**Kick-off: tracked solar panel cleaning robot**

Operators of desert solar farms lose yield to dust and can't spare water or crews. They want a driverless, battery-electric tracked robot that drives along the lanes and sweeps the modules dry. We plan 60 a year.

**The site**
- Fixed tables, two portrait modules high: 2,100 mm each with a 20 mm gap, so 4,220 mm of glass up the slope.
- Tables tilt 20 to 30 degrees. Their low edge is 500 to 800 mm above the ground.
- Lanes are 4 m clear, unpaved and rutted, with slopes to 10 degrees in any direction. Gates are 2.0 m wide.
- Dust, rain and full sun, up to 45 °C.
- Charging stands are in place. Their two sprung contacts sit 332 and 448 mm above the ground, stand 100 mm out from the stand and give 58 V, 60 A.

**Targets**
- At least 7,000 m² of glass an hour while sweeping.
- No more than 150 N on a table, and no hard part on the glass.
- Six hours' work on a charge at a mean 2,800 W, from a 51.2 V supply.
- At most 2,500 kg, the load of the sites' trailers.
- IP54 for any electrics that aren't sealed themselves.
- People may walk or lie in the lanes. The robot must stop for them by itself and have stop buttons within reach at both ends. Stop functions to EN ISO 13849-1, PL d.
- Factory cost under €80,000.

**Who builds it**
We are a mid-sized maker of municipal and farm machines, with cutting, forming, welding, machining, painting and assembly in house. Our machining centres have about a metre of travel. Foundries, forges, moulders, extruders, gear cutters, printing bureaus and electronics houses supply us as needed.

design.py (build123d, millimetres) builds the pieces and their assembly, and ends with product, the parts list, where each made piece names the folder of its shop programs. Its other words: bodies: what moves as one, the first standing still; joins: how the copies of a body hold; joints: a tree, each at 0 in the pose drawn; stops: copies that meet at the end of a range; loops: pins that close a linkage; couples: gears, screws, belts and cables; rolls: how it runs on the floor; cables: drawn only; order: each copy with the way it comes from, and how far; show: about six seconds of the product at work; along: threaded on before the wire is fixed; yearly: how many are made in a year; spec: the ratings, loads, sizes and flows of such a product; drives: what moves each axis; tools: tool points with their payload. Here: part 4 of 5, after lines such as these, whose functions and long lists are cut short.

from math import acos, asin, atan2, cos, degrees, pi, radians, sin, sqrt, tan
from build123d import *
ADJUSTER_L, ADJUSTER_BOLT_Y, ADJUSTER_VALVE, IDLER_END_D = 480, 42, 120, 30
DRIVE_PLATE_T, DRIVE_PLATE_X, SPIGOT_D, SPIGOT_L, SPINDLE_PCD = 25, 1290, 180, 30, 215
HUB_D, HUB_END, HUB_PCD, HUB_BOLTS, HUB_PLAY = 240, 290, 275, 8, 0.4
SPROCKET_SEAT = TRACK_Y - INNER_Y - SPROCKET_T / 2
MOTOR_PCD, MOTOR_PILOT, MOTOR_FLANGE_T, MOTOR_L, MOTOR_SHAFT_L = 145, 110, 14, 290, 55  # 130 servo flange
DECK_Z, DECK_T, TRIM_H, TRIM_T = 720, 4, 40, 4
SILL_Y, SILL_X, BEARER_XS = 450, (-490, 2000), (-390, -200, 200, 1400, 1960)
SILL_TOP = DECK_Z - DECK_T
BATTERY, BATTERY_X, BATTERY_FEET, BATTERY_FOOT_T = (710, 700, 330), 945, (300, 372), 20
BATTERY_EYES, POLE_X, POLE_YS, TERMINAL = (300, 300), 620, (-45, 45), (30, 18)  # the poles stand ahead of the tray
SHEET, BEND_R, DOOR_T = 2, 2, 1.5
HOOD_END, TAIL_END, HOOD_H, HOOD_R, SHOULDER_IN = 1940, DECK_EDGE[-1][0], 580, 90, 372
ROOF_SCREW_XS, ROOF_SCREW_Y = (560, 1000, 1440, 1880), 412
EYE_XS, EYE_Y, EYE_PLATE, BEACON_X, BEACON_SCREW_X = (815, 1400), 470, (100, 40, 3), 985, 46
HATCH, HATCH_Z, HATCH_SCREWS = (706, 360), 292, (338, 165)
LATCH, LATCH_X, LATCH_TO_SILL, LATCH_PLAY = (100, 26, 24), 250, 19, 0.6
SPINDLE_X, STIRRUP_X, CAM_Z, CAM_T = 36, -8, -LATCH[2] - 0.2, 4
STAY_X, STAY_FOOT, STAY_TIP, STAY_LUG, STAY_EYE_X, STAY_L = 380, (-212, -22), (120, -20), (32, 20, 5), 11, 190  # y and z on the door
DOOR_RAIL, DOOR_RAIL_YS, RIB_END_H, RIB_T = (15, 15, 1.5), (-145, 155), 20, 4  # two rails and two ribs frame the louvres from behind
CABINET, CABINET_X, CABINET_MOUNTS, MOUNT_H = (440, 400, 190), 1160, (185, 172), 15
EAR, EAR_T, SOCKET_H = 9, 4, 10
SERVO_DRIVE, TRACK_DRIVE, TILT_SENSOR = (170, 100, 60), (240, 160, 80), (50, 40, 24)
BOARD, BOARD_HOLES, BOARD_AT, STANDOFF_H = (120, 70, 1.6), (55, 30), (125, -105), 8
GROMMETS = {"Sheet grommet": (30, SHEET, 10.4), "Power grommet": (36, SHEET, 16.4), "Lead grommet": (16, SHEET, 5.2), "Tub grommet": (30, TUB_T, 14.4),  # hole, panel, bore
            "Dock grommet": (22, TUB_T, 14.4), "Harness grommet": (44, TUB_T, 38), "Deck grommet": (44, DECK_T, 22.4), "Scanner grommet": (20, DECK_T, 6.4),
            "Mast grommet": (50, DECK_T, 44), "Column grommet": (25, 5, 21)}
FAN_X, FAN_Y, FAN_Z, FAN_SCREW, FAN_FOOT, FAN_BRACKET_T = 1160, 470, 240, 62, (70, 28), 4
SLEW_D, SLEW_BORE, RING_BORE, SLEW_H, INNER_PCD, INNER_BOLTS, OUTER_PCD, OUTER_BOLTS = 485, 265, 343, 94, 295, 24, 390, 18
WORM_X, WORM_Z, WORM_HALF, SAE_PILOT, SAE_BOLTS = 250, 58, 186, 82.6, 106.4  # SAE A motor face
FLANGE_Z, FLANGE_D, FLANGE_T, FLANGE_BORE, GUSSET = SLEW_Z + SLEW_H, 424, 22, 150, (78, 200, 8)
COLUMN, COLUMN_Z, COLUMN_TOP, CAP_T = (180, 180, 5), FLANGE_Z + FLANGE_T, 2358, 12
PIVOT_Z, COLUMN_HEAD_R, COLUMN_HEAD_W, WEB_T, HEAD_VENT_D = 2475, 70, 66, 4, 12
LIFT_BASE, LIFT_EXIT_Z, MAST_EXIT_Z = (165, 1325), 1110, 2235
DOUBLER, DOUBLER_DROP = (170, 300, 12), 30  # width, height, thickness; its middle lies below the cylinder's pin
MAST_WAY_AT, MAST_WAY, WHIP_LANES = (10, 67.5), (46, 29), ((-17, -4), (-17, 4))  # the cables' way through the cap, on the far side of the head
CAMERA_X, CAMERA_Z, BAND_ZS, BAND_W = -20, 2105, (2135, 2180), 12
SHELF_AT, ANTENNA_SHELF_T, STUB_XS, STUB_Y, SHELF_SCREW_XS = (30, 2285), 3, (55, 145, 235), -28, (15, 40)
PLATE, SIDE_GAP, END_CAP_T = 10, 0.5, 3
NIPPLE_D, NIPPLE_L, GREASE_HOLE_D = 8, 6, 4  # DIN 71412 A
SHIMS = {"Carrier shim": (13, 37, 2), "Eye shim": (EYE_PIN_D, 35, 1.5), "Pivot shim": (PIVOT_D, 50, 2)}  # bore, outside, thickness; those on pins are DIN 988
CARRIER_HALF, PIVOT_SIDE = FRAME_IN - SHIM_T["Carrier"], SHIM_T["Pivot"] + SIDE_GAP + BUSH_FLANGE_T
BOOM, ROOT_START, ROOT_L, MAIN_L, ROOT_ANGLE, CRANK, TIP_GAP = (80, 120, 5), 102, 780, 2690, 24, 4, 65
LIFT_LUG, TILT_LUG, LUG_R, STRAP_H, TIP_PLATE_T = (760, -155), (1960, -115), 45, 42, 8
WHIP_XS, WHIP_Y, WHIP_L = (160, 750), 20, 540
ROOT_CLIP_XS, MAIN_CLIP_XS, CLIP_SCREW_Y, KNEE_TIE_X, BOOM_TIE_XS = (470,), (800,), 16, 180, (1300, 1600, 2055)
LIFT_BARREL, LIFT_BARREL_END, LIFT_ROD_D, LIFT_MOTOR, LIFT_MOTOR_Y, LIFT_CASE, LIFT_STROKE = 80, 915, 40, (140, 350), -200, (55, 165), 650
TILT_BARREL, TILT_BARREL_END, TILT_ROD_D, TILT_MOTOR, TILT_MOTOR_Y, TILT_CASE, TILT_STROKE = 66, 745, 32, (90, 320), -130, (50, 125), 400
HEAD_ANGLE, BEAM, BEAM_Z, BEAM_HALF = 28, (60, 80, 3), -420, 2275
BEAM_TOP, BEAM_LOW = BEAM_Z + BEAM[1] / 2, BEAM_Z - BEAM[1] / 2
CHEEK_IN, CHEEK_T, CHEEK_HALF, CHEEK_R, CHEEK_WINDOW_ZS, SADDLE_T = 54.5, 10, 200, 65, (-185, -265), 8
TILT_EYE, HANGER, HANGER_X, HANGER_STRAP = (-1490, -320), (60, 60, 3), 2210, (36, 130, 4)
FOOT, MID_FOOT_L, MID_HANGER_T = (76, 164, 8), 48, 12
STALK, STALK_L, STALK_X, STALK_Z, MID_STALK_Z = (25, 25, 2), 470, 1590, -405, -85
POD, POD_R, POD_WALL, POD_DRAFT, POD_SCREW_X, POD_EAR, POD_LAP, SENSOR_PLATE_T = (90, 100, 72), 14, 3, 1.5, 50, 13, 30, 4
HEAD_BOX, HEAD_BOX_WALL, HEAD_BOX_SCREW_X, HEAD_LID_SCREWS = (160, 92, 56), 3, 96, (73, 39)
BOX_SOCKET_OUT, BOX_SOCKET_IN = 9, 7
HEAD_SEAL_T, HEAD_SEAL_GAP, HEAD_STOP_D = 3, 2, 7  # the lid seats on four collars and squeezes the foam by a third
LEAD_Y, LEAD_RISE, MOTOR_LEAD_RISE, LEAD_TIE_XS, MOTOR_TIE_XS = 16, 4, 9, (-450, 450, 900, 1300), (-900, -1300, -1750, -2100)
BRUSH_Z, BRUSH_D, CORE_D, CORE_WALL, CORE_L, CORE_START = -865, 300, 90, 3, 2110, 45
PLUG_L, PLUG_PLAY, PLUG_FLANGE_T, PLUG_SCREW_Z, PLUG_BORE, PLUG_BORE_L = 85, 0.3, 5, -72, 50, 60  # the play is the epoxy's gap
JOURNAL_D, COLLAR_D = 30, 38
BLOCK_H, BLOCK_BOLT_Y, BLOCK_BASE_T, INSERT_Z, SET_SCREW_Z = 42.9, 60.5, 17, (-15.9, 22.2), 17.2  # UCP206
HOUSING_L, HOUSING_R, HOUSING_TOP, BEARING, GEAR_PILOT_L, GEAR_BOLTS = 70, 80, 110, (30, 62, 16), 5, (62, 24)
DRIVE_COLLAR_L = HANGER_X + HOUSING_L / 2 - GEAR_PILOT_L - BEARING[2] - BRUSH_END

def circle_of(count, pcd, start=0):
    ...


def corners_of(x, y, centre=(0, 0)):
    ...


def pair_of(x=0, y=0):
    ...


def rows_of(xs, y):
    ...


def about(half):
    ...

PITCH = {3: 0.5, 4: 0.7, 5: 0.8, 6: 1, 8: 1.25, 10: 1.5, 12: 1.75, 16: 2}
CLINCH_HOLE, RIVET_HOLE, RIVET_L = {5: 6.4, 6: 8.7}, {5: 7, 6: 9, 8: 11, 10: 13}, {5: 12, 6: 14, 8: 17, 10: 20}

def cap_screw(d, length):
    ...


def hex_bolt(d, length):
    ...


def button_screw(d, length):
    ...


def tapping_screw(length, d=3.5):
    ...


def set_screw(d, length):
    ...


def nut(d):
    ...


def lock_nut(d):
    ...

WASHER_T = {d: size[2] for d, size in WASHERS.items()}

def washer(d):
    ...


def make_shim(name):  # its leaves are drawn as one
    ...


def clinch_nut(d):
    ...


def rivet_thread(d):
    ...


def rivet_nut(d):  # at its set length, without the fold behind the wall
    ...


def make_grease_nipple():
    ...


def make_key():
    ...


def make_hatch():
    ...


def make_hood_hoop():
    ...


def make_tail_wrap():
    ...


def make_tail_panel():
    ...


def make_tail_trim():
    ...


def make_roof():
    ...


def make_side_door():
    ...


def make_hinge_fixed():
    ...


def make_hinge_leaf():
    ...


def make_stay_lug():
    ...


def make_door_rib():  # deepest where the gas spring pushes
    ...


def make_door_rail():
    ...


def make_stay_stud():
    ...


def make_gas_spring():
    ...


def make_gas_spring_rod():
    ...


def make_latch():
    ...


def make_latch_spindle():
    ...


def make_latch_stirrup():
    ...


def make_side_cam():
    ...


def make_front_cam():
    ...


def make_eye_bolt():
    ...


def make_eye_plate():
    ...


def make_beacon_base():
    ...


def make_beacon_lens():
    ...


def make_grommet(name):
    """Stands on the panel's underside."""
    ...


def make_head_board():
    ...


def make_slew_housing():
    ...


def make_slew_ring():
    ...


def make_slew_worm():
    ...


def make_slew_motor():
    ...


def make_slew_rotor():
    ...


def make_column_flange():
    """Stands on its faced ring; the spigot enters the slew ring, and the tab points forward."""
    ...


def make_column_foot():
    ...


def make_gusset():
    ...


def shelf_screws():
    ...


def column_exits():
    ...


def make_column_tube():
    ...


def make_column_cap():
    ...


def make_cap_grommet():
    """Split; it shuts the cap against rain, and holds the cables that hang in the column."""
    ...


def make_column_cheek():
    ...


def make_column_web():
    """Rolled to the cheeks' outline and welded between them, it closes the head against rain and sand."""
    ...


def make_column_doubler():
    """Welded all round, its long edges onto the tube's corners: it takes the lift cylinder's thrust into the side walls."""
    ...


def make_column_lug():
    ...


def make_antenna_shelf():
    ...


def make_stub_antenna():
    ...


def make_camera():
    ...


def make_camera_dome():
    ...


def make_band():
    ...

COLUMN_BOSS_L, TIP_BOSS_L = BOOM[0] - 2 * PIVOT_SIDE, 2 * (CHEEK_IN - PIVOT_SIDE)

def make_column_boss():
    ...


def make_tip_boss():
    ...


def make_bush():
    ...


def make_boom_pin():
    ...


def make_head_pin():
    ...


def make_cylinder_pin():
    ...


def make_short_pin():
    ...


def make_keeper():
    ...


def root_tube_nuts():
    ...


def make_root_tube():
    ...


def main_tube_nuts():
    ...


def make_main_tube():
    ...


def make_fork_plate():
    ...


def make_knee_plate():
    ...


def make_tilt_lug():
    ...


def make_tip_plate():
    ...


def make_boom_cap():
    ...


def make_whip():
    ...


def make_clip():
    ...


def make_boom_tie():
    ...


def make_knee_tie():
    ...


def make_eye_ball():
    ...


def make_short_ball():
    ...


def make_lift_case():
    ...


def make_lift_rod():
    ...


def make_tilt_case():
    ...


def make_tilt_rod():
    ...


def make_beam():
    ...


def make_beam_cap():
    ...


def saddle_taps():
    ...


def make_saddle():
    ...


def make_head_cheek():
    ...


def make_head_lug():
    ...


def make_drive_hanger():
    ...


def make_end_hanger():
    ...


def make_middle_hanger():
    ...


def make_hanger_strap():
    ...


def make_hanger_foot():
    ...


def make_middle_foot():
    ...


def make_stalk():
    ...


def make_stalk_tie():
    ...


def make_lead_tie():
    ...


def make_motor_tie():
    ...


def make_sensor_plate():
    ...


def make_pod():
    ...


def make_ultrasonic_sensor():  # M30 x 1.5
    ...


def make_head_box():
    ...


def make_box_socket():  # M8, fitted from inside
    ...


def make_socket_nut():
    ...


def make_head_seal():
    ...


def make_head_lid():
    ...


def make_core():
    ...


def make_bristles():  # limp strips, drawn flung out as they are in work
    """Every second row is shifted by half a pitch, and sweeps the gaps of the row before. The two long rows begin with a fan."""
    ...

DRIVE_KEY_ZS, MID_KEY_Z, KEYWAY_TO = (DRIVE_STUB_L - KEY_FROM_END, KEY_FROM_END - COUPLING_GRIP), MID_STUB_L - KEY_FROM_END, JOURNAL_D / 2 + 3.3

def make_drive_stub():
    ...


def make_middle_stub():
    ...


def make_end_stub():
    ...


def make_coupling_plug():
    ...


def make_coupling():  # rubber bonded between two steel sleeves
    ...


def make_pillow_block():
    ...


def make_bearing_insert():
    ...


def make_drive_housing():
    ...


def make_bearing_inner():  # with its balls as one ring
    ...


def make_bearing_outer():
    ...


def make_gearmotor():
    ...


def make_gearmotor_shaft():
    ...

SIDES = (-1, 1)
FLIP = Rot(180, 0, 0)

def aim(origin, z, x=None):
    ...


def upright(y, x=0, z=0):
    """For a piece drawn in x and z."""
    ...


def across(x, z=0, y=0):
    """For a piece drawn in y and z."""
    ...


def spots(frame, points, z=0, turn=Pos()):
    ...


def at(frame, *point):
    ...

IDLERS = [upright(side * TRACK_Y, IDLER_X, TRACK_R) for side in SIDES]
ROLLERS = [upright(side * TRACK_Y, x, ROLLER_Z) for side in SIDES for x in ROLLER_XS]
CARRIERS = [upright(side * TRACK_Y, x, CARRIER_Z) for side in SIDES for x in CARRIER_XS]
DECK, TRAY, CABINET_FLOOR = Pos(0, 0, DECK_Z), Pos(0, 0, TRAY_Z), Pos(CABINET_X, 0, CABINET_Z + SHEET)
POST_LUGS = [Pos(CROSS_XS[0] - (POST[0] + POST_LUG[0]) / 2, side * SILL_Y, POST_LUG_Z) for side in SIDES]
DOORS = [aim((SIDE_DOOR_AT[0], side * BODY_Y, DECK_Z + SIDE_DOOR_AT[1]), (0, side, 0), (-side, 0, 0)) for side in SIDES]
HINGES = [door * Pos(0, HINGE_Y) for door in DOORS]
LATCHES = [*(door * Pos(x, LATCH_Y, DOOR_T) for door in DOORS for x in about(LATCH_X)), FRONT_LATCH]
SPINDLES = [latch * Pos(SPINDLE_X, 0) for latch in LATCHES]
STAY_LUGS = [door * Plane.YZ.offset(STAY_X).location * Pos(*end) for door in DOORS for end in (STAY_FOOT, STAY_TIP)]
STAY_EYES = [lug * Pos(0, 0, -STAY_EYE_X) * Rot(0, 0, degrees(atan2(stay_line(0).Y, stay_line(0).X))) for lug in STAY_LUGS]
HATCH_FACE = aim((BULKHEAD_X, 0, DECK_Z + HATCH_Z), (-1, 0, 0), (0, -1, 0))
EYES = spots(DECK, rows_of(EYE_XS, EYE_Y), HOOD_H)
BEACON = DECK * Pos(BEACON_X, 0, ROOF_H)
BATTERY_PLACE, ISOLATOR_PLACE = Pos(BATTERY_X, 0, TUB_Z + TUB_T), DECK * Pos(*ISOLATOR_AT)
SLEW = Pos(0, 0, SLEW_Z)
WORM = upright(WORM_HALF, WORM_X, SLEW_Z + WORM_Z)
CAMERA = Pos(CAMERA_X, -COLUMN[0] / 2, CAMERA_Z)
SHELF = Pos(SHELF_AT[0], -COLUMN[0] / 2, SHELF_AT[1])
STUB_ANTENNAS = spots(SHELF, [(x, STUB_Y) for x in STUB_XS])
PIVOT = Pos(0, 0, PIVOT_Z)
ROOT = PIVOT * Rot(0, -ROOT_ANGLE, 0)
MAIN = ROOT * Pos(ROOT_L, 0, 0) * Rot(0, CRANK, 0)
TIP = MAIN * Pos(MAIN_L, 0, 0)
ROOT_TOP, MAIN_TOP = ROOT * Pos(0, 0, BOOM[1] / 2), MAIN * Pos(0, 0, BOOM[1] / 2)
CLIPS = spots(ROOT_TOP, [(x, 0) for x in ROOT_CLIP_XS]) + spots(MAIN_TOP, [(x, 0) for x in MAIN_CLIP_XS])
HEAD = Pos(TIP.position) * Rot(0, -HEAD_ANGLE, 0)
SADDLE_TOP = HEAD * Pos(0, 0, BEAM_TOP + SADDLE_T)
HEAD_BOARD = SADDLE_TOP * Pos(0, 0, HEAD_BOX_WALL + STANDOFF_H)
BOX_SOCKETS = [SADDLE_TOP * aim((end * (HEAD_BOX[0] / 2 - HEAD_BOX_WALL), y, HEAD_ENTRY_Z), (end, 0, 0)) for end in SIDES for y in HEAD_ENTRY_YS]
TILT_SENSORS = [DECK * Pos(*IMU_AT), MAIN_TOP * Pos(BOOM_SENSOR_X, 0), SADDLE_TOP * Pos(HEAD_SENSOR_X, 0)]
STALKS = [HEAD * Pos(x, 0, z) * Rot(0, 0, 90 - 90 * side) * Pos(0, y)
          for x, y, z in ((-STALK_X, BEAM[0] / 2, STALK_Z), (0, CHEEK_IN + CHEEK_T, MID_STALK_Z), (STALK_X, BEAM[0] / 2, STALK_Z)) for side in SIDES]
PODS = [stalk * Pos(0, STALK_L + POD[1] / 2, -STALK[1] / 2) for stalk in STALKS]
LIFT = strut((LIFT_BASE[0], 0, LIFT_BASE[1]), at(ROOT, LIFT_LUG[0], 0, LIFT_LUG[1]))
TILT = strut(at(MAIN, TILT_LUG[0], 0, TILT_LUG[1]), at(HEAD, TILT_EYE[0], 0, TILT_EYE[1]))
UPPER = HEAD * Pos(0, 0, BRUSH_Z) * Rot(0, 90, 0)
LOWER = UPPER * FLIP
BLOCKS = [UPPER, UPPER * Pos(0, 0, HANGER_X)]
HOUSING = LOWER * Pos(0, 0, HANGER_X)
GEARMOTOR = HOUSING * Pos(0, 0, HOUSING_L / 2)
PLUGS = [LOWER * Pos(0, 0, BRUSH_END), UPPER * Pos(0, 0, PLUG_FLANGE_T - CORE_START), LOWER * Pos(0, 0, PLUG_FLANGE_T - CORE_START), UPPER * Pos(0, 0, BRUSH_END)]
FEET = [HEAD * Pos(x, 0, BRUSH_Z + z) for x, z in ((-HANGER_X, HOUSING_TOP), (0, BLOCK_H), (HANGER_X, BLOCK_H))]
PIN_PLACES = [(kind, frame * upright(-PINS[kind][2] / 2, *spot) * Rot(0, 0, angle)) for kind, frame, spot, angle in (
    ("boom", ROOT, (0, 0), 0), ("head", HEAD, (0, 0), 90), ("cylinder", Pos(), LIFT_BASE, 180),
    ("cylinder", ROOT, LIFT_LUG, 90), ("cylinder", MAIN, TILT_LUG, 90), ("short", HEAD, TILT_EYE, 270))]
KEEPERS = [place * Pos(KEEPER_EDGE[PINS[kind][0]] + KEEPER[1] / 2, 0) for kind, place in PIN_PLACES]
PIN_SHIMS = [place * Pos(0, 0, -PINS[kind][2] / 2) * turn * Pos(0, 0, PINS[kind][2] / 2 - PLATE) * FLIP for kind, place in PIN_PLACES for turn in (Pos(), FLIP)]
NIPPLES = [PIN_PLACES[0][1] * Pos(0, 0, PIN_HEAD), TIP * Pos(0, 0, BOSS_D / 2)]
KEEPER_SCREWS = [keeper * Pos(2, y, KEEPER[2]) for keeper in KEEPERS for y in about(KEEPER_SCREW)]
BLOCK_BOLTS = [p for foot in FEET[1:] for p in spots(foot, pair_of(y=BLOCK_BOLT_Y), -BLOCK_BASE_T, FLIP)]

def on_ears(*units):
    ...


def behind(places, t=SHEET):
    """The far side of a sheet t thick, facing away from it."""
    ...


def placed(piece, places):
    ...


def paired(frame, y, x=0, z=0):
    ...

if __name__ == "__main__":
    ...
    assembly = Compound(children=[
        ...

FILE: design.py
        *placed(make_grommet("Column grommet"), spots(upright(COLUMN[2] - COLUMN[1] / 2), column_exits())),  # Column grommet
        HATCH_FACE * make_hatch(),  # Hatch-1
        *placed(clinch_nut(5), behind(spots(HATCH_FACE, corners_of(*HATCH_SCREWS)))),  # Hatch nut
        *placed(button_screw(5, 8), spots(HATCH_FACE, corners_of(*HATCH_SCREWS), SHEET)),  # Hatch screw
        across(HOOD_END - SHEET, DECK_Z) * make_hood_hoop(),  # Hood hoop-1
        DECK * make_tail_wrap(),  # Tail wrap-1
        across(TAIL_END - SHEET, DECK_Z) * make_tail_panel(),  # Tail panel-1
        DECK * make_tail_trim(),  # Tail trim-1
        *placed(make_side_door(), DOORS),  # Side door
        *placed(make_hinge_fixed(), HINGES),  # Hinge
        *placed(make_hinge_leaf(), HINGES),  # Hinge leaf
        *placed(make_stay_lug(), STAY_LUGS[::2]),  # Stay lug
        *placed(make_door_rib(), [door * across(x) for door in DOORS for x in (STAY_X, -STAY_X - RIB_T)]),  # Door rib
        *placed(make_door_rail(), [door * across(-STAY_X, -DOOR_RAIL[1] / 2, y) for door in DOORS for y in DOOR_RAIL_YS]),  # Door rail
        *placed(make_stay_stud(), STAY_LUGS),  # Stay stud
        *placed(nut(8), [lug * Pos(0, 0, t) for lug, t in zip(STAY_LUGS, 2 * (STAY_LUG[2], RIB_T))]),  # Stay nut
        *placed(make_gas_spring_rod(), STAY_EYES[::2]),  # Gas spring rod
        *placed(make_gas_spring(), STAY_EYES[1::2]),  # Gas spring
        *placed(make_latch(), LATCHES),  # Latch
        *placed(make_latch_spindle(), SPINDLES),  # Latch spindle
        *placed(make_latch_stirrup(), [latch * Pos(STIRRUP_X, 0) for latch in LATCHES]),  # Latch stirrup
        *placed(cap_screw(5, 12), behind([latch * Pos(STIRRUP_X, 0) for latch in LATCHES], LATCH[2] + SHEET)),  # Stirrup screw
        *placed(make_side_cam(), SPINDLES[:-1]),  # Side cam
        SPINDLES[-1] * make_front_cam(),  # Front cam-1
        *placed(washer(6), behind(SPINDLES, CAM_T - CAM_Z)),  # Cam washer
        *placed(cap_screw(6, 12), behind(SPINDLES, CAM_T - CAM_Z + WASHER_T[6])),  # Cam screw
        *placed(make_eye_bolt(), EYES + POST_LUGS + spots(BATTERY_PLACE, corners_of(*BATTERY_EYES), BATTERY[2])),  # Eye bolt
        *placed(make_eye_plate(), [eye * Pos(0, 0, -SHEET) for eye in EYES]),  # Eye plate
        *placed(nut(8), behind(EYES, SHEET + EYE_PLATE[2])),  # Eye nut
        *placed(clinch_nut(5), behind(spots(DECK, rows_of(ROOF_SCREW_XS, ROOF_SCREW_Y), HOOD_H))),  # Roof nut
        DECK * make_roof(),  # Roof-1
        *placed(button_screw(5, 8), spots(DECK, rows_of(ROOF_SCREW_XS, ROOF_SCREW_Y), HOOD_H + SHEET)),  # Roof screw
        BEACON * make_beacon_base(),  # Beacon base-1
        BEACON * make_beacon_lens(),  # Beacon lens-1
        *placed(button_screw(5, 10), spots(BEACON, pair_of(x=BEACON_SCREW_X), 4)),  # Beacon screw
        *placed(clinch_nut(5), behind(spots(BEACON, pair_of(x=BEACON_SCREW_X)))),  # Beacon nut

        SLEW * make_slew_housing(),  # Slew housing-1
        SLEW * make_slew_ring(),  # Slew ring-1
        WORM * make_slew_worm(),  # Slew worm-1
        *placed(hex_bolt(16, 45), spots(Pos(), circle_of(INNER_BOLTS, INNER_PCD), SILL_TOP, FLIP)),  # Slew bolt
        WORM * make_slew_motor(),  # Slew motor-1
        WORM * make_slew_rotor(),  # Slew rotor-1
        *placed(cap_screw(12, 30), spots(WORM, pair_of(x=SAE_BOLTS / 2), -14, FLIP)),  # Slew motor screw
        Pos(0, 0, FLANGE_Z) * make_column_flange(),  # Column flange-1
        *placed(hex_bolt(16, 50), spots(Pos(), circle_of(OUTER_BOLTS, OUTER_PCD, 10), COLUMN_Z)),  # Column bolt
        Pos(0, 0, COLUMN_Z) * make_column_foot(),  # Column foot-1
        make_column_tube(),  # Column tube-1
        *placed(make_gusset(), [Rot(0, 0, 90 * k) * upright(0, COLUMN[0] / 2, COLUMN_Z) for k in range(4)]),  # Gusset
        Pos(0, 0, COLUMN_TOP) * make_column_cap(),  # Column cap-1
        Pos(*MAST_WAY_AT, COLUMN_TOP) * make_cap_grommet(),  # Cap grommet-1
        *placed(make_column_cheek(), paired(PIVOT, (COLUMN_HEAD_W - PLATE) / 2)),  # Column cheek
        PIVOT * upright(0) * make_column_web(),  # Column web-1
        PIVOT * upright(0) * make_column_boss(),  # Column boss-1
        across(COLUMN[0] / 2, LIFT_BASE[1] - DOUBLER_DROP) * make_column_doubler(),  # Column doubler-1
        *placed(make_column_lug(), paired(Pos(), (BOOM[0] + PLATE) / 2, *LIFT_BASE)),  # Column lug
        *placed(make_bush(), [f * aim((0, s * length / 2, 0), (0, s, 0)) for f, length in ((PIVOT, COLUMN_BOSS_L), (TIP, TIP_BOSS_L)) for s in SIDES]),  # Bush
        *placed(make_grease_nipple(), NIPPLES),  # Grease nipple
        *placed(rivet_nut(6), spots(upright(-COLUMN[0] / 2), shelf_screws())),  # Shelf nut
        SHELF * make_antenna_shelf(),  # Antenna shelf-1
        *placed(button_screw(6, 20), spots(upright(-COLUMN[0] / 2 - ANTENNA_SHELF_T), shelf_screws())),  # Shelf screw
        *placed(make_stub_antenna(), STUB_ANTENNAS),  # Stub antenna
        *placed(nut(10), behind(STUB_ANTENNAS, ANTENNA_SHELF_T)),  # Stub nut
        CAMERA * make_camera(),  # Camera-1
        CAMERA * Pos(0, -68) * make_camera_dome(),  # Camera dome-1
        *placed(make_band(), [Pos(0, 0, z) for z in BAND_ZS]),  # Band clamp

        ROOT * make_root_tube(),  # Root tube-1
        MAIN * make_main_tube(),  # Main tube-1
        *placed(make_boom_cap(), [ROOT * across(ROOT_START - END_CAP_T), TIP * across(-TIP_GAP)]),  # Boom cap
        *placed(make_fork_plate(), paired(ROOT, (BOOM[0] + PLATE) / 2)),  # Fork plate
        *placed(make_knee_plate(), paired(ROOT, (BOOM[0] + PLATE) / 2)),  # Knee plate
        *placed(make_tilt_lug(), paired(MAIN, (BOOM[0] + PLATE) / 2)),  # Tilt lug
        *placed(make_tip_plate(), paired(TIP, (BOOM[0] + TIP_PLATE_T) / 2)),  # Tip plate
        TIP * upright(0) * make_tip_boss(),  # Tip boss-1
        *placed(rivet_nut(8), spots(ROOT_TOP, root_tube_nuts()[8])),  # Whip nut
        *placed(rivet_nut(6), spots(ROOT_TOP, root_tube_nuts()[6]) + spots(MAIN_TOP, main_tube_nuts()[6])),  # Clip nut
        *placed(rivet_nut(5), spots(MAIN_TOP, main_tube_nuts()[5])),  # Boom nut
        *placed(button_screw(5, 16), on_ears((TILT_SENSOR, TILT_SENSORS[1]))),  # Boom screw
        MAIN * across(KNEE_TIE_X) * make_knee_tie(),  # Knee tie-1
        *placed(make_boom_tie(), [MAIN * across(x) for x in BOOM_TIE_XS]),  # Boom tie
        *placed(make_whip(), spots(ROOT_TOP, [(x, WHIP_Y) for x in WHIP_XS])),  # Whip antenna
        *placed(make_clip(), CLIPS),  # Harness clip
        *placed(button_screw(6, 20), [clip * Pos(0, CLIP_SCREW_Y, 3) for clip in CLIPS]),  # Clip screw
        PIN_PLACES[0][1] * make_boom_pin(),  # Boom pin-1
        PIN_PLACES[1][1] * make_head_pin(),  # Head pin-1
        *placed(make_cylinder_pin(), [place for _, place in PIN_PLACES[2:5]]),  # Cylinder pin
        PIN_PLACES[5][1] * make_short_pin(),  # Short pin-1
        *placed(make_shim("Pivot shim"), PIN_SHIMS[:4]),  # Pivot shim
        *placed(make_shim("Eye shim"), PIN_SHIMS[4:]),  # Eye shim
        *placed(make_keeper(), KEEPERS),  # Keeper
        *placed(washer(8), KEEPER_SCREWS),  # Keeper washer
        *placed(cap_screw(8, 16), [place * Pos(0, 0, WASHER_T[8]) for place in KEEPER_SCREWS]),  # Keeper screw
        LIFT[0] * make_lift_case(),  # Lift cylinder-1
        LIFT[1] * make_lift_rod(),  # Lift rod-1
        TILT[0] * make_tilt_case(),  # Tilt cylinder-1
        TILT[1] * make_tilt_rod(),  # Tilt rod-1
        *placed(make_eye_ball(), LIFT),  # Lift ball
        TILT[0] * make_eye_ball(),  # Tilt ball-1
        TILT[1] * make_short_ball(),  # Short ball-1

        HEAD * across(-BEAM_HALF, BEAM_Z) * make_beam(),  # Beam-1
        *placed(make_beam_cap(), [HEAD * across(x, BEAM_Z) for x in (-BEAM_HALF - END_CAP_T, BEAM_HALF)]),  # Beam cap
        HEAD * Pos(0, 0, BEAM_TOP) * make_saddle(),  # Saddle-1
        *placed(make_head_cheek(), paired(HEAD, CHEEK_IN + CHEEK_T / 2)),  # Head cheek
        *placed(make_head_lug(), paired(HEAD, (BEAM[0] + PLATE) / 2)),  # Head lug
        FEET[0] * Pos(0, 0, FOOT[2]) * make_drive_hanger(),  # Drive hanger-1
        FEET[1] * across(0, FOOT[2]) * make_middle_hanger(),  # Middle hanger-1
        FEET[2] * Pos(0, 0, FOOT[2]) * make_end_hanger(),  # End hanger-1
        *placed(make_hanger_strap(), paired(HEAD, (BEAM[0] + HANGER_STRAP[2]) / 2, -HANGER_X, BEAM_TOP - 4 * BEAM[2] - HANGER_STRAP[1] / 2)),  # Hanger strap
        *placed(make_hanger_foot(), FEET[::2]),  # Hanger foot
        FEET[1] * make_middle_foot(),  # Middle foot-1
        *placed(make_stalk(), [stalk * Rot(-90, 0, 0) for stalk in STALKS]),  # Stalk
        *placed(make_stalk_tie(), [stalk * upright(STALK_L / 2) for stalk in STALKS]),  # Stalk tie
        *placed(make_lead_tie(), [HEAD * across(x, BEAM_Z) for x in LEAD_TIE_XS]),  # Lead tie
        *placed(make_motor_tie(), [HEAD * across(x, BEAM_Z) for x in MOTOR_TIE_XS]),  # Motor tie
        *placed(make_sensor_plate(), PODS),  # Sensor plate
        *placed(make_ultrasonic_sensor(), PODS),  # Ultrasonic sensor
        *placed(nut(30), PODS),  # Sensor nut
        *placed(make_pod(), PODS),  # Pod
        *placed(button_screw(4, 8), [p for pod in PODS for p in spots(pod, pair_of(x=POD_SCREW_X), POD_WALL)]),  # Pod screw
        SADDLE_TOP * make_head_box(),  # Head box-1
        *placed(button_screw(5, 10), spots(SADDLE_TOP, saddle_taps(), EAR_T)),  # Saddle screw
        *placed(make_box_socket(), BOX_SOCKETS),  # Box socket
        *placed(make_socket_nut(), [socket * Pos(0, 0, HEAD_BOX_WALL) for socket in BOX_SOCKETS]),  # Socket nut
        SADDLE_TOP * Pos(0, 0, HEAD_BOX[2] - HEAD_SEAL_GAP) * make_head_seal(),  # Head seal-1
        HEAD_BOARD * make_head_board(),  # Head board-1
        *placed(tapping_screw(9.5, 2.9), spots(HEAD_BOARD, corners_of(*BOARD_HOLES), BOARD[2])),  # Head board screw
        SADDLE_TOP * Pos(0, 0, HEAD_BOX[2]) * make_head_lid(),  # Head lid-1
        *placed(tapping_screw(13), spots(SADDLE_TOP, corners_of(*HEAD_LID_SCREWS), HEAD_BOX[2] + SHEET)),  # Head lid screw

        *placed(make_core(), [half * Pos(0, 0, CORE_START) for half in (LOWER, UPPER)]),  # Core
        *placed(make_bristles(), [half * Pos(0, 0, CORE_START) for half in (LOWER, UPPER)]),  # Bristles
        PLUGS[0] * make_drive_stub(),  # Drive stub-1
        PLUGS[1] * make_middle_stub(),  # Middle stub-1
        *placed(make_coupling_plug(), PLUGS[::2]),  # Coupling plug
        *placed(make_coupling(), PLUGS[::2]),  # Coupling
        PLUGS[3] * make_end_stub(),  # End stub-1
        *placed(cap_screw(8, 16), [plug * aim((0, s * CORE_D / 2, PLUG_SCREW_Z), (0, s, 0)) for plug in PLUGS for s in SIDES]),  # Core screw
        *placed(make_key(), [*(PLUGS[0] * Pos(0, 0, z) for z in DRIVE_KEY_ZS), PLUGS[1] * Pos(0, 0, MID_KEY_Z)]),  # Key
        *placed(make_pillow_block(), BLOCKS),  # Pillow block
        *placed(make_bearing_insert(), BLOCKS),  # Bearing insert

        *placed(set_screw(6, 6), [b * aim((JOURNAL_D / 2 + 5.99, 0, SET_SCREW_Z), (1, 0, 0)) for b in BLOCKS]),  # Set screw
        *placed(washer(12), BLOCK_BOLTS),  # Block washer
        *placed(hex_bolt(12, 50), [place * Pos(0, 0, WASHER_T[12]) for place in BLOCK_BOLTS]),  # Block bolt
        *placed(lock_nut(12), [p for foot in FEET[1:] for p in spots(foot, pair_of(y=BLOCK_BOLT_Y), FOOT[2])]),  # Block nut
        HOUSING * make_drive_housing(),  # Drive housing-1
        *placed(cap_screw(12, 30), spots(FEET[0], pair_of(y=BLOCK_BOLT_Y), FOOT[2])),  # Housing screw
        PLUGS[0] * Pos(0, 0, DRIVE_COLLAR_L) * make_bearing_inner(),  # Bearing inner ring-1
        PLUGS[0] * Pos(0, 0, DRIVE_COLLAR_L) * make_bearing_outer(),  # Bearing outer ring-1
        GEARMOTOR * make_gearmotor(),  # Brush motor-1
        GEARMOTOR * make_gearmotor_shaft(),  # Brush motor shaft-1
        *placed(cap_screw(8, 25), spots(GEARMOTOR, corners_of(*GEAR_BOLTS[::-1]), 12)),  # Brush motor screw
    ])


# The product

def copies(name, first, last=None):
    """Name-1 to Name-first, or Name-first to Name-last."""
    return [f"{name}-{k}" for k in (range(1, first + 1) if last is None else range(first, last + 1))]


def one(*names):
    return [f"{name}-1" for name in names]


def made(material, finish, *names):
    return {name: {"folder": name.lower().replace(" ", "_"), "material": material, "finish": finish} for name in names}


def bought(what, finish, kg, material="steel", threads=()):
    return {"bought": what, "finish": finish, "material": material, "grams": round(1000 * kg), **({"threads": list(threads)} if threads else {})}


def thread(d, span, points=((0, 0),), plane=Plane.XY, male=False, pitch=None):
    return [{"male": male, "d": d, "pitch": pitch or PITCH[d], "from": at(plane.location, x, y, span[0]), "to": at(plane.location, x, y, span[1])} for x, y in points]


S355, S235, DC01 = "structural steel S355", "mild steel S235", "steel DC01"
BLACK, FRAME_GREY, WHITE, ARM_WHITE, GREY, GREEN = "#26262b paint", "#4c4b49 paint", "#dcdde0 paint", "#d2d2d3 paint", "#a2a6ae paint", "#3aa558 paint"
DARK, ALU = "#1e1e24 plastic", "aluminium"
HUB_UNIT = "planetary gearbox track drive 75:1, 2000 N m, taper bearings and face seal"
TRAVEL_UNIT = "servo motor 48 V 3 kW 3000 rpm with brake and encoder"
SLEW_UNIT = "covered worm gearbox slew drive 343 mm 90:1"
SLEW_MOTOR_UNIT = "geared servo motor 48 V 750 W 16:1 with brake and absolute encoder"
LIFT_UNIT = f"electric cylinder 12 kN stroke {LIFT_STROKE}, ball screw 32 x 10, end switches and buffers, sealed spherical eyes GE25, braked servo 48 V 1.5 kW with absolute encoder"
TILT_UNIT = f"electric cylinder 4 kN stroke {TILT_STROKE}, ball screw 20 x 5, end switches and buffers, sealed spherical eyes GE25, braked servo 48 V 400 W with absolute encoder"
BRUSH_UNIT = "brushless right-angle geared motor 48 V 1.5 kW 10:1 with Hall sensors"
BLOCK_UNIT, BEARING_UNIT = "pillow block bearing UCP206", "ball bearing 6206-2RS"
STAY_UNIT, LATCH_UNIT = "gas spring 8/18, 250 N, with eyes on M8 studs", "flush quarter-turn latch with detent and finger pull"
BULLET_UNIT = "weld-on all-steel friction hinge 60, 2.5 N m, with stop at 100 degrees"
STOP_UNIT, BEACON_UNIT, CAMERA_UNIT = "emergency stop button 22 mm, 2 NC, with guard", "LED beacon 24 V 5 W", "dome camera 24 V 6 W with pole bracket"
# Screws of M12 and M16 are class 10.9. Every screw and plain nut goes in with medium threadlocker.
FASTENERS = {
    "ISO4017 M8x20": ["Lug bolt"], "ISO4017 M12x30": ["Carrier bolt"], "ISO4017 M12x40": ["Roller bolt"], "ISO4017 M12x50": ["Block bolt"],
    "ISO4017 M16x45": ["Slew bolt"], "ISO4017 M16x50": ["Column bolt"],
    "ISO4762 M3x6": ["Board screw"], "ISO4762 M5x12": ["Stirrup screw"], "ISO4762 M6x12": ["Cover screw", "Cam screw", "Flange screw"], "ISO4762 M8x16": ["Keeper screw", "Core screw"],
    "ISO4762 M8x25": ["Deck screw", "Brush motor screw"], "ISO4762 M8x30": ["Motor screw"], "ISO4762 M10x20": ["Battery screw"],
    "ISO4762 M12x30": ["Adjuster screw", "Slew motor screw", "Housing screw"], "ISO4762 M12x35": ["Yoke screw"], "ISO4762 M12x45": ["Spindle screw", "Sprocket screw"],
    "ISO7380 M4x8": ["Pod screw"], "ISO7380 M5x8": ["Lid screw", "Hatch screw", "Roof screw", "Computer screw"],
    "ISO7380 M5x10": ["Unit screw", "Switchgear screw", "Entry screw", "Bracket screw", "Beacon screw", "Saddle screw"], "ISO7380 M5x16": ["Fan screw", "Boom screw"],
    "ISO7380 M6x8": ["Cabinet screw"], "ISO7380 M6x20": ["Shelf screw", "Clip screw"], "ISO7380 M6x25": ["Dock screw"],
    "ISO10642 M5x25": ["Contact screw"], "ISO4026 M6x6": ["Set screw"], "TAPPING 3.5x13": ["Head lid screw"], "TAPPING 2.9x9.5": ["Head board screw"],
    "ISO4032 M5": ["Contact nut"], "ISO4032 M8": ["Eye nut", "Stay nut", "Lug nut"], "ISO4032 M10": ["Stub nut"], "ISO4032 M12": ["Antenna nut"], "ISO7040 M12": ["Block nut"],
    "ISO7089 M6": ["Cam washer", "Dock washer", "Flange washer"], "ISO7089 M8": ["Keeper washer", "Lug washer"], "STANDOFF M3x10": ["Standoff"], "STANDOFF M5x4": ["Lid nut"],
    "CLINCH M5": ["Deck nut", "Tray nut", "Switchgear nut", "Entry nut", "Computer nut", "Hatch nut", "Roof nut", "Beacon nut"],
    "CLINCH M6": ["Clinch nut", "Dock nut", "Mount nut", "Flange nut"]}
RIVET_NUTS = {"Sill nut": 8, "Scanner nut": 10, "Shelf nut": 6, "Whip nut": 8, "Clip nut": 6, "Boom nut": 5}


def piece_list():
    return {
        **made(S355, FRAME_GREY, "Track plate", "Guard rib", "Guide rail", "Roller shelf", "Track top", "Fork tie", "Abutment", "Drive plate", "Yoke arm", "Yoke plate"),
        **made(S355, BLACK, "Front cross member", "Rear cross member", "Post pad", "Post", "Post lug", "Sill", "Scanner lug", "Bearer", "Slew seat", "Slew stop", "Dock post"),
        **made(S235, BLACK, "Tub", "Tub front", "Tub back", "Dock bracket", "Dock back", "Near dock end", "Far dock end"),
        **made("steel C45", FRAME_GREY, "Sprocket"),
        **made("phenolic laminate", "#3fc488 plastic", "Dock plate"),
        **made("copper", "copper", "Contact strip"),
        **made(S235, WHITE, "Deck"), **made(S235, GREEN, "Side trim", "Rear trim"), **made(S235, "zinc steel", "Tray", "Keeper", "Eye plate"),
        **made(S235, GREY, "Fan bracket"), **made(S235, WHITE, "Stay lug", "Door rib", "Door rail"), **made("foam", "black rubber", "Head seal"),
        "Front trim": {"folder": "rear_trim", "material": S235, "finish": "#e8952a paint"},
        **made(DC01, GREY, "Cover wrap", "Cover front", "Cover back", "Front door", "Door rim", "Cabinet", "Cabinet end", "Cabinet lid", "Head lid"),
        **made(DC01, WHITE, "Near hood side", "Far hood side", "Notch rim", "Hood flange", "Bulkhead", "Hatch", "Hood hoop", "Tail wrap", "Tail panel", "Side door", "Roof"),
        **made(DC01, GREEN, "Tail trim"),
        **made(S355, ARM_WHITE, "Column flange", "Column foot", "Column tube", "Gusset", "Column cap", "Column cheek", "Column web", "Column boss", "Column doubler", "Column lug",
               "Root tube", "Main tube", "Boom cap", "Fork plate", "Knee plate", "Tilt lug", "Tip plate", "Tip boss", "Beam", "Beam cap", "Saddle",
               "Head cheek", "Head lug", "Drive hanger", "Middle hanger", "End hanger", "Hanger strap", "Hanger foot", "Middle foot", "Stalk", "Sensor plate"),
        **made(S235, ARM_WHITE, "Antenna shelf"), **made("phosphor bronze", "phosphor bronze", "Bush"),
        **made("alloy steel 42CrMo4", "chrome", "Boom pin", "Head pin", "Cylinder pin", "Short pin"),
        **made("ASA", "#c4c5c6 plastic", "Pod"), **made("PA12", DARK, "Head box"), **made("FR4", "green", "Vehicle board", "Head board"),
        **made("aluminium 6061-T6", ALU, "Core"), **made("aluminium 6061-T6", ARM_WHITE, "Drive housing"),
        **made("steel C45", "zinc steel", "Drive stub", "Middle stub", "Coupling plug", "End stub"),
        **{name: {"bought": size} for size, names in FASTENERS.items() for name in names},
        **{name: bought(f"countersunk rivet nut M{d}", "zinc steel", d ** 3 / 100000, threads=thread(d, rivet_thread(d))) for name, d in RIVET_NUTS.items()},
        **{name: {**bought("coated stainless cable tie 4.6", finish, kg, "stainless steel"), "flexible": True}
           for name, finish, kg in (("Knee tie", ARM_WHITE, 0.006), ("Boom tie", ARM_WHITE, 0.006), ("Stalk tie", ARM_WHITE, 0.001), ("Lead tie", ARM_WHITE, 0.004), ("Motor tie", ARM_WHITE, 0.004))},
        **{name: bought(f"pack of shim washers {bore} x {outside}, leaves 0.2, 0.5 and 1", "stainless steel", 6.2e-6 * (outside ** 2 - bore ** 2) * t, "stainless steel")
           for name, (bore, outside, t) in SHIMS.items()},
        "Block washer": bought("heavy washer DIN 7349 M12", "zinc steel", 0.027),
        "Grease nipple": bought(f"grease nipple DIN 71412 A M{NIPPLE_D}", "zinc steel", 0.004, threads=thread(NIPPLE_D, (0, -NIPPLE_L), male=True)),
        "Lid seal": bought("self-adhesive EPDM foam tape 12 x 5", "black rubber", 0.015, "foam"),
        "Track": bought("track chain of 135 pitch, 39 links, bushes 28, with rubber pads 330 wide", "#66666c plastic", 165),
        "Idler": bought("front idler 360 with sealed shaft", FRAME_GREY, 24), "Idler shaft": bought("front idler 360 with sealed shaft", FRAME_GREY, 3),
        "Roller": bought("track roller 110 with sealed shaft", FRAME_GREY, 7), "Roller shaft": bought("track roller 110 with sealed shaft", FRAME_GREY, 4),
        "Carrier": bought("carrier roller 72 with sealed shaft", FRAME_GREY, 3),
        "Carrier shaft": bought("carrier roller 72 with sealed shaft", FRAME_GREY, 1.8, threads=thread(12, (CARRIER_HALF, CARRIER_HALF - 25)) + thread(12, (-CARRIER_HALF, 25 - CARRIER_HALF))),
        "Adjuster": bought("grease track adjuster with recoil unit 15 kN", BLACK, 12,
                           threads=thread(12, (0, 20), pair_of(x=ADJUSTER_BOLT_Y)) + thread(12, (ADJUSTER_L, ADJUSTER_L - 20), pair_of(x=ADJUSTER_BOLT_Y))),
        "Lashing ring": bought("weld-on lashing ring 2 t", "#77736f paint", 0.4),
        "Travel spindle": bought(HUB_UNIT, "#8a5a4c paint", 20, threads=thread(12, (0, 25), circle_of(HUB_BOLTS, SPINDLE_PCD)) + thread(8, (-SPIGOT_L, -10), circle_of(4, MOTOR_PCD, 45))),
        "Travel hub": bought(HUB_UNIT, "#93655a paint", 32, threads=thread(12, (SPROCKET_SEAT, SPROCKET_SEAT - 25), circle_of(HUB_BOLTS, HUB_PCD))),
        "Travel sun": bought(HUB_UNIT, "steel", 2),
        "Travel motor": bought(TRAVEL_UNIT, BLACK, 12, ALU), "Travel rotor": bought(TRAVEL_UNIT, "steel", 4),
        "Slew housing": bought(SLEW_UNIT, BLACK, 42, threads=thread(16, (0, 34), circle_of(INNER_BOLTS, INNER_PCD))
                               + thread(12, (-WORM_HALF, 20 - WORM_HALF), [(WORM_X + x, WORM_Z) for x in about(SAE_BOLTS / 2)], Plane.XZ)),
        "Slew ring": bought(SLEW_UNIT, "steel", 27, threads=thread(16, (SLEW_H, SLEW_H - 34), circle_of(OUTER_BOLTS, OUTER_PCD, 10))),
        "Slew worm": bought(SLEW_UNIT, "steel", 5),
        "Slew motor": bought(SLEW_MOTOR_UNIT, BLACK, 5.6, ALU), "Slew rotor": bought(SLEW_MOTOR_UNIT, "steel", 1.5),
        "Lift cylinder": bought(LIFT_UNIT, "#2b2d35 paint", 27, ALU), "Lift rod": bought(LIFT_UNIT, "chrome", 6),
        "Tilt cylinder": bought(TILT_UNIT, "#2b2d35 paint", 9, ALU), "Tilt rod": bought(TILT_UNIT, "chrome", 2.5),
        "Lift ball": bought(LIFT_UNIT, "steel", 0.15), "Tilt ball": bought(TILT_UNIT, "steel", 0.15), "Short ball": bought(TILT_UNIT, "steel", 0.12),
        "Brush motor": bought(BRUSH_UNIT, BLACK, 10, ALU), "Brush motor shaft": bought(BRUSH_UNIT, "steel", 1),
        "Coupling": bought("keyed rubber-metal coupling bush 30 x 70 x 60, 150 N m, 2 degrees", BLACK, 0.7),
        "Pillow block": bought(BLOCK_UNIT, BLACK, 0.9, "cast iron"),
        "Bearing insert": bought(BLOCK_UNIT, "steel", 0.3, threads=thread(6, (21, JOURNAL_D / 2), [(0, SET_SCREW_Z)], Plane.YZ)),
        "Bearing inner ring": bought(BEARING_UNIT, "steel", 0.08), "Bearing outer ring": bought(BEARING_UNIT, "steel", 0.12),
        "Key": bought("parallel key DIN 6885 A 8 x 7 x 32", "steel", 0.013),
        "Bristles": bought("strip brush sleeve 300 x 2110 on a closed tube, bore 90, fanned at one end", "#1b1a20 plastic", 3.5, "nylon"),
        "Battery": bought("LiFePO4 battery 51.2 V 400 Ah, IP67, with BMS protection, current shunt, isolated CAN port, thermistors, heater, keyed touch-proof sockets and switched, fused charge port", "#39424e paint", 175,
                          threads=thread(10, (0, BATTERY_FOOT_T), corners_of(*BATTERY_FEET)) + thread(8, (BATTERY[2], BATTERY[2] - 16), corners_of(*BATTERY_EYES))),
        **{name: bought(f"split cable grommet {hole} x {panel}, bore {bore}", "black rubber", hole / 5000, "rubber EPDM") for name, (hole, panel, bore) in GROMMETS.items()},
        "Cap grommet": bought("split strain-relief cable grommet, 5 lanes", "black rubber", 0.015, "rubber EPDM"),
        "Box socket": bought("panel socket M8, 4 poles, IP67, with a pigtail and its plug", "zinc steel", 0.008, "brass", thread(8, (1, HEAD_BOX_WALL + BOX_SOCKET_OUT), male=True, pitch=0.5)),
        "Socket nut": bought("lock nut M8 x 0.5", "zinc steel", 0.001, "brass", thread(8, (0, 2.5), pitch=0.5)),
        "Isolator": bought("battery isolator switch 60 V 300 A, IP67", "#b82a22 plastic", 0.4, "plastic"),
        "Fuse": bought("fuse 80 V 250 A in holder", DARK, 0.2, "plastic"), "Control fuse": bought("fuse 80 V 10 A in holder", DARK, 0.03, "plastic"),
        "Contactor": bought("main contactor 60 V 300 A, coil 24 V, with precharge and mirror contact", DARK, 0.6, "plastic"),
        "Bus block": bought("two-pole distribution block 60 V 300 A, with two 100 A and four 40 A fuses", "#d9772a plastic", 1.5, "plastic"),
        "Converter": bought("DC-DC converter 48 V to 24 V 10 A", ALU, 0.6, ALU),
        "Safety relay": bought("programmable two-channel safety relay 24 V, with speed monitor, field selection, two stop groups, monitored reset and contactor feedback", "#e3c020 plastic", 0.3, "plastic"),
        "Servo drive": bought("servo drive 48 V 40 A, 100 A peak, CAN, two-channel safe torque off, brake output, IP65", ALU, 1.3, ALU),
        "Track drive": bought("servo drive 48 V 80 A, 200 A peak, CAN, two-channel safe torque off, safe speed output, brake output, IP65", ALU, 3.5, ALU),
        "Computer": bought("fanless navigation computer 24 V 30 W, IP65", BLACK, 1.8, ALU),
        "Satellite receiver": bought("dual-antenna RTK receiver 24 V 3 W, IP65", "#35507a paint", 0.5, ALU),
        "Radio": bought("4G and radio router 24 V 6 W, IP65", BLACK, 0.5, ALU),
        "Tilt sensor": bought("CAN inclinometer 24 V 1 W", DARK, 0.1, "plastic"),
        "Entry plate": bought("split cable entry frame, 12 ways to 20, IP54", DARK, 0.1, "plastic"),
        "Rubber mount": bought("rubber mount 20 x 15 M6", "black rubber", 0.02, threads=thread(6, (0, -8), male=True) + thread(6, (MOUNT_H, MOUNT_H - 8))),
        "Fan": bought("fan 24 V 18 W with guards, IP68", DARK, 0.6, "plastic", thread(5, (0, 50), corners_of(FAN_SCREW, FAN_SCREW))),
        "Scanner": bought("multi-layer safety laser scanner 24 V 8 W, 360 x 40 degrees, switched protective and warning fields, two safe outputs, Ethernet",
                          "#45434a plastic", 0.35, "plastic", thread(10, (0, -RIVET_L[10]), male=True)),
        "Stop guard": bought(STOP_UNIT, "#f0b13c plastic", 0.08, "plastic", thread(22, (0, -20), male=True, pitch=1.5)),
        "Stop button": bought(STOP_UNIT, "#c8402a plastic", 0.02, "plastic"),
        "Reset button": bought("push button 22 mm, 1 NO, IP65", "#2d5fb0 plastic", 0.04, "plastic", thread(22, (0, -20), male=True, pitch=1.5)),
        "Stop nut": bought("lock nut M22 x 1.5", "zinc steel", 0.01, threads=thread(22, (0, 6), pitch=1.5)),
        "Satellite antenna": bought("GNSS survey antenna on M12 pole", "white plastic", 0.5, "plastic", thread(12, (0, -16), male=True)),
        "Whip antenna": bought("whip antenna 540 with M8 base", "#2a3340 plastic", 0.15, "plastic", thread(8, (0, -RIVET_L[8]), male=True)),
        "Stub antenna": bought("stub antenna with M10 bulkhead socket", "#2a3340 plastic", 0.06, "plastic", thread(10, (0, -45), male=True)),
        "Beacon base": bought(BEACON_UNIT, "white plastic", 0.2, "plastic"), "Beacon lens": bought(BEACON_UNIT, "#d8222a plastic", 0.1, "plastic"),
        "Camera": bought(CAMERA_UNIT, "white plastic", 0.7, "plastic"), "Camera dome": bought(CAMERA_UNIT, DARK, 0.2, "plastic"),
        "Band clamp": {**bought("worm-drive band clamp 12 wide", "#6c6e72 paint", 0.06, "stainless steel"), "flexible": True},
        "Harness clip": bought("rubber-lined P-clip 27", ARM_WHITE, 0.02),
        "Ultrasonic sensor": bought("ultrasonic distance sensor M30 x 1.5, 24 V 1 W, 0.2 to 2 m", "#9a9b9d plastic", 0.15, "brass", thread(30, (-SENSOR_PLATE_T, 18), male=True, pitch=1.5)),
        "Sensor nut": bought("lock nut M30 x 1.5", "brass", 0.02, "brass", thread(30, (0, 5), pitch=1.5)),
        "Eye bolt": bought("eye bolt DIN 580 M8", "zinc steel", 0.05, threads=thread(8, (0, -13), male=True)),
        "Hinge": bought("weld-on continuous hinge 850", "#8f9094 paint", 0.25), "Hinge leaf": bought("weld-on continuous hinge 850", "#8f9094 paint", 0.2),
        "Front hinge": bought(BULLET_UNIT, GREY, 0.045), "Front hinge socket": bought(BULLET_UNIT, GREY, 0.03),
        "Gas spring": bought(STAY_UNIT, BLACK, 0.14), "Gas spring rod": bought(STAY_UNIT, "chrome", 0.11),
        "Stay stud": bought(STAY_UNIT, "zinc steel", 0.02, threads=thread(8, (0, 14), male=True)),
        "Latch": bought(LATCH_UNIT, BLACK, 0.15, "zinc", thread(5, (-LATCH[2], -12), [(STIRRUP_X, 0)])),
        "Latch spindle": bought(LATCH_UNIT, "chrome", 0.03, "zinc", thread(6, (CAM_Z - CAM_T + 0.2, CAM_Z + 10))),
        "Latch stirrup": bought("mounting stirrup for flush latch", "zinc steel", 0.06),
        "Side cam": bought("adjustable latch cam, set to grip 3.5", "zinc steel", 0.04), "Front cam": bought("adjustable latch cam, set to grip 17", "zinc steel", 0.03)}


NAMES = ("near", "far")
WHEELS = [("idler", "Idler", IDLERS), ("roller", "Roller", ROLLERS), ("carrier", "Carrier", CARRIERS)]


def keeper_set(k):
    """What goes with pin k: its keeper with two washers and two screws, and its two packs of shims."""
    shims = (copies("Pivot shim", 4) + copies("Eye shim", 8))[2 * k - 2:2 * k]
    return [f"Keeper-{k}", *copies("Keeper washer", 2 * k - 1, 2 * k), *copies("Keeper screw", 2 * k - 1, 2 * k), *shims]


CAMS = [*copies("Side cam", 4), "Front cam-1"]
DOOR_LATCHES = {"near door": (1, 2), "far door": (3, 4), "front door": (5, 5)}


def door_frame(k):
    return copies("Door rib", 2 * k - 1, 2 * k) + copies("Door rail", 2 * k - 1, 2 * k)


def door_bodies():
    cases = lambda door: [c for name in ("Latch", "Latch stirrup", "Stirrup screw") for c in copies(name, *DOOR_LATCHES[door])]
    bodies = {"front door": ["Front door-1", *copies("Door rim", 2), *copies("Front hinge socket", 2), *cases("front door")]}
    for k, name in enumerate(NAMES, 1):
        bodies[f"{name} door"] = [f"Side door-{k}", f"Hinge leaf-{k}", f"Stay stud-{2 * k}", f"Stay nut-{2 * k}", *door_frame(k), *cases(f"{name} door")]
        bodies |= {f"{name} stay rod": [f"Gas spring rod-{k}"], f"{name} stay": [f"Gas spring-{k}"]}
    return bodies | {f"latch {k}": [f"Latch spindle-{k}", cam, f"Cam washer-{k}", f"Cam screw-{k}"] for k, cam in enumerate(CAMS, 1)}


def body_list():
    return {
        "frame": [],
        **{f"{name} sprocket": [f"Sprocket-{k}", f"Travel hub-{k}", *copies("Sprocket screw", HUB_BOLTS * (k - 1) + 1, HUB_BOLTS * k)] for k, name in enumerate(NAMES, 1)},
        **{f"{name} rotor": [f"Travel rotor-{k}", f"Travel sun-{k}"] for k, name in enumerate(NAMES, 1)},
        **{f"{kind} {k}": [f"{piece}-{k}"] for kind, piece, places in WHEELS for k in range(1, len(places) + 1)},
        **door_bodies(),
        "worm": one("Slew worm", "Slew rotor"),
        "column": [*one("Slew ring", "Column flange", "Column foot", "Column tube", "Column cap", "Cap grommet", "Column web", "Column boss", "Column doubler", "Antenna shelf",
                        "Camera", "Camera dome", "Cylinder pin", "Lift ball"),
                   *copies("Column bolt", OUTER_BOLTS), *copies("Gusset", 4), *copies("Stub antenna", 3), *copies("Stub nut", 3), *keeper_set(3),
                   *(c for name in ("Column cheek", "Column lug", "Column grommet", "Bush", "Shelf nut", "Shelf screw", "Band clamp") for c in copies(name, 2))],
        "boom": [*one("Root tube", "Main tube", "Tip boss", "Boom pin", "Tilt ball"), *BOOM_TIES, *copies("Cylinder pin", 2, 3), *copies("Bush", 3, 4),
                 "Lift ball-2", "Tilt sensor-2", *copies("Grease nipple", 2), *keeper_set(1), *keeper_set(4), *keeper_set(5),
                 *(c for name in ("Boom cap", "Fork plate", "Knee plate", "Tilt lug", "Tip plate", "Whip nut", "Whip antenna", "Boom nut", "Boom screw", "Harness clip", "Clip nut", "Clip screw")
                   for c in copies(name, 2))],
        "lift cylinder": one("Lift cylinder"), "lift rod": one("Lift rod"), "tilt cylinder": one("Tilt cylinder"), "tilt rod": one("Tilt rod"),
        "head": [*one("Beam", "Saddle", "Drive hanger", "Middle hanger", "End hanger", "Middle foot", "Head box", "Head board", "Head seal", "Head lid", "Head pin", "Short pin", "Short ball",
                      "Drive housing", "Bearing outer ring", "Brush motor"), "Tilt sensor-3", *copies("Box socket", 8), *copies("Socket nut", 8), *keeper_set(2), *keeper_set(6),
                 *copies("Pod screw", 12),
                 *(c for name in ("Beam cap", "Head cheek", "Head lug", "Hanger strap", "Hanger foot", "Pillow block", "Housing screw") for c in copies(name, 2)),
                 *(c for name in ("Saddle screw", "Head board screw", "Head lid screw", "Block washer", "Block bolt", "Block nut", "Brush motor screw", "Lead tie", "Motor tie")
                   for c in copies(name, 4)),
                 *(c for name in ("Stalk", "Stalk tie", "Sensor plate", "Ultrasonic sensor", "Sensor nut", "Pod") for c in copies(name, 6))],
        "brush": [*one("Drive stub", "Middle stub", "End stub", "Bearing inner ring", "Brush motor shaft"), *copies("Core screw", 8), *copies("Key", 3),
                  *(c for name in ("Core", "Bristles", "Coupling plug", "Coupling", "Bearing insert", "Set screw") for c in copies(name, 2))]}


CLINCHED = {"Dock bracket": copies("Dock nut", 4), "Deck": copies("Deck nut", 8), "Tray": copies("Tray nut", 12) + copies("Mount nut", 4),
            "Cabinet": copies("Switchgear nut", 12) + copies("Lid nut", 4), "Cover wrap": copies("Clinch nut", 4),
            "Cover back": copies("Computer nut", 6) + copies("Flange nut", 6), "Bulkhead": copies("Hatch nut", 4), "Roof": copies("Beacon nut", 2)}
RIVETED = {"Sill-2": one("Scanner nut"), "Column tube-1": copies("Shelf nut", 2), "Root tube-1": copies("Whip nut", 2) + one("Clip nut"),
           "Main tube-1": ["Clip nut-2", *copies("Boom nut", 2)]}
BOOM_TIES = one("Knee tie") + copies("Boom tie", len(BOOM_TIE_XS))
BEAM_TIES = copies("Lead tie", len(LEAD_TIE_XS)) + copies("Motor tie", len(MOTOR_TIE_XS))


def join_list():
    """MIG fillet welds on plate and tube, stitched TIG on the covers, continuous TIG on the cabinet; the brush's plugs are set in epoxy."""
    def onto(base, *names, how="weld"):
        return [[name, base, how] for name in names]
    joins = []
    for k in range(1, 5):
        joins += onto(f"Track plate-{k}", *copies("Guide rail", 2 * k - 1, 2 * k), *copies("Guard rib", 2 * k - 1, 2 * k), *copies("Roller shelf", 3 * k - 2, 3 * k),
                      *(f"{name}-{(k + 1) // 2}" for name in ("Track top", "Fork tie", "Abutment")))
        joins += onto(("Front cross member-1", "Rear cross member-1")[(k - 1) % 2], f"Post pad-{k}") + onto(f"Post pad-{k}", f"Post-{k}") + onto(f"Sill-{(k + 1) // 2}", f"Post-{k}")
        joins += onto("Column foot-1", f"Gusset-{k}") + onto("Column flange-1", f"Gusset-{k}") + onto("Cabinet-1", f"Standoff-{k}", how="press")
    for k, (outer, inner) in enumerate(((1, 2), (4, 3)), 1):
        joins += onto(f"Track plate-{outer}", *copies("Lashing ring", 2 * k - 1, 2 * k)) + onto(f"Track plate-{inner}", f"Drive plate-{k}", "Front cross member-1")
        joins += onto(f"Drive plate-{k}", "Rear cross member-1") + onto(f"Sill-{k}", *copies("Bearer", len(BEARER_XS)), "Tub-1")
        joins += onto(f"{NAMES[k - 1].title()} hood side-1", *one("Bulkhead", "Hood hoop", "Tail wrap"), f"Notch rim-{k}", f"Hood flange-{k}", f"Hinge-{k}") + onto(f"Side door-{k}", f"Hinge leaf-{k}")
        joins += onto(f"Column cheek-{k}", *one("Column cap", "Column boss", "Column web")) + onto("Column doubler-1", f"Column lug-{k}")
        joins += onto("Root tube-1", f"Fork plate-{k}", f"Knee plate-{k}") + onto("Main tube-1", f"Knee plate-{k}", f"Tilt lug-{k}", f"Tip plate-{k}") + onto("Tip boss-1", f"Tip plate-{k}")
        joins += onto("Beam-1", f"Beam cap-{k}", f"Head lug-{k}") + onto("Saddle-1", f"Head cheek-{k}") + onto(f"Head cheek-{k}", f"Stalk-{k + 2}")
        joins += onto(f"Band clamp-{k}", *one("Column tube", "Camera"), how="clamp")
        joins += onto(f"{NAMES[k - 1].title()} hood side-1", *copies("Clinch nut", 6 * k - 1, 6 * k + 4), *copies("Roof nut", 4 * k - 3, 4 * k), how="press")
        joins += onto(f"{NAMES[k - 1].title()} hood side-1", f"Stay lug-{k}") + onto(f"Side door-{k}", *door_frame(k))
        joins += [[rail, rib, "weld"] for rib in door_frame(k)[:2] for rail in door_frame(k)[2:]]
        joins += onto("Cabinet-1", f"Cabinet end-{k}") + onto(f"Cabinet end-{k}", *copies("Entry nut", 2 * k - 1, 2 * k), how="press")
        joins += onto(f"Post-{2 * k - 1}", f"Post lug-{k}") + onto("Slew seat-1", f"Slew stop-{k}") + onto("Front door-1", f"Door rim-{k}") + onto(f"Hanger strap-{k}", *one("Beam", "Drive hanger"))
        joins += onto(f"Core-{k}", f"Coupling plug-{k}", one("Middle stub", "End stub")[k - 1], how="glue") + onto(f"Coupling plug-{k}", f"Coupling-{k}", how="press")
        joins += onto("Cover front-1", f"Front hinge-{k}") + onto("Door rim-1", f"Front hinge socket-{k}") + onto(f"Sill-{k}", *copies("Sill nut", 8 * k - 7, 8 * k), how="crimp")
    joins += onto("Slew seat-1", *copies("Bearer", 2, 3)) + onto("Tub-1", *one("Tub front", "Tub back")) + onto("Dock post-1", *one("Bearer", "Dock back"))
    joins += onto("Tub front-1", "Harness grommet-1", how="press") + onto("Sill-1", "Scanner lug-1") + onto("Column cap-1", "Column web-1")
    joins += onto("Dock bracket-1", *one("Dock back", "Near dock end", "Far dock end"))
    joins += onto("Door rim-1", "Door rim-2") + onto("Deck-1", *copies("Side trim", 2), *one("Front trim", "Rear trim")) + onto("Cover wrap-1", *one("Cover front", "Cover back"))
    joins += onto("Tail wrap-1", "Tail panel-1") + onto("Tail wrap-1", "Tail trim-1", how="glue") + onto("Cabinet lid-1", "Lid seal-1", how="glue")
    for sheet, nuts in CLINCHED.items():
        joins += onto(f"{sheet}-1", *nuts, how="press")
    for wall, nuts in RIVETED.items():
        joins += onto(wall, *nuts, how="crimp")
    joins += onto("Main tube-1", *BOOM_TIES, how="tie") + onto("Beam-1", *BEAM_TIES, how="tie") + [[f"Stalk tie-{k}", f"Stalk-{k}", "tie"] for k in range(1, 7)]
    joins += onto("Column foot-1", "Column flange-1") + onto("Column tube-1", *one("Column foot", "Column cap", "Column doubler")) + onto("Root tube-1", *one("Main tube", "Boom cap")) + onto("Main tube-1", "Boom cap-2")
    joins += onto("Beam-1", "Saddle-1", *copies("Stalk", 2), *copies("Stalk", 5, 6)) + [[f"Sensor plate-{k}", f"Stalk-{k}", "weld"] for k in range(1, 7)]
    for hanger, foot in zip(one("Drive hanger", "Middle hanger", "End hanger"), ("Hanger foot-1", "Middle foot-1", "Hanger foot-2")):
        joins += onto(hanger, "Beam-1", foot)
    joins += onto("Column boss-1", *copies("Bush", 2), how="press") + onto("Tip boss-1", *copies("Bush", 3, 4), how="press")
    return joins + onto("Drive stub-1", "Bearing inner ring-1", *copies("Key", 2), how="press") + onto("Middle stub-1", "Key-3", how="press")


# The controller keeps the head 50 clear of the machine and the ground by two rules. Within 75 degrees of slew from the hood, lift stays at 0 or above,
#   whatever the tilt: the arm slews out before it sinks, and rises before it slews home. Beyond that, the limit of tilt falls evenly from 38 at lift -20 to 6 at lift -37.
# The lift range takes 598 of its cylinder's 650 stroke, which leaves 26 at each end for the end switches and for braking. The last stop is the cylinder's own
#   buffer, at lift -39, where the boom's root still clears the column's head by 10.
# The controller keeps the passing of the track's links, and the brush, off the arm's modes. Up to 3.2 Hz the arm sways and bounces; its second bounce rises with the tilt.
#   It sweeps only at tilt 10 or more (second bounce 5 to 8.1 Hz), at 0.58 m/s and no faster: the links pass at 4.3 Hz, and the brush turns at 4 Hz.
#   It changes rows at tilt 2 or less (second bounce up to 5 Hz, the next mode from 7.8), with the brush stopped, at 0.8 to 0.85 m/s: 5.9 to 6.3 Hz.
#   In any other pose, and to dock, it creeps at 0.1 m/s or less. It runs through the speeds between without dwelling.
LIFT_RANGE, TILT_RANGE, SLEW_RANGE, TRAVEL_RATIO, SLEW_RATIO = (-37, 14), (-3, 38), (-110, 110), 75, 90
WORK_SLEW, SWEEP_SPEED, SWEEP_RPM = -90, 580, 240
FRONT_HINGE = one("Front hinge", "Front hinge socket")
UP, DOWN, FORE, AFT, NEAR, FAR = [0, 0, 1], [0, 0, -1], [-1, 0, 0], [1, 0, 0], [0, -1, 0], [0, 1, 0]


def hinge(name, on, moves, place, axis=NEAR, span=None, **more):
    return {"name": name, "type": "hinge", "on": on, "moves": moves, "at": list(place.position), "axis": axis, **({"range": list(span)} if span else {}), **more}
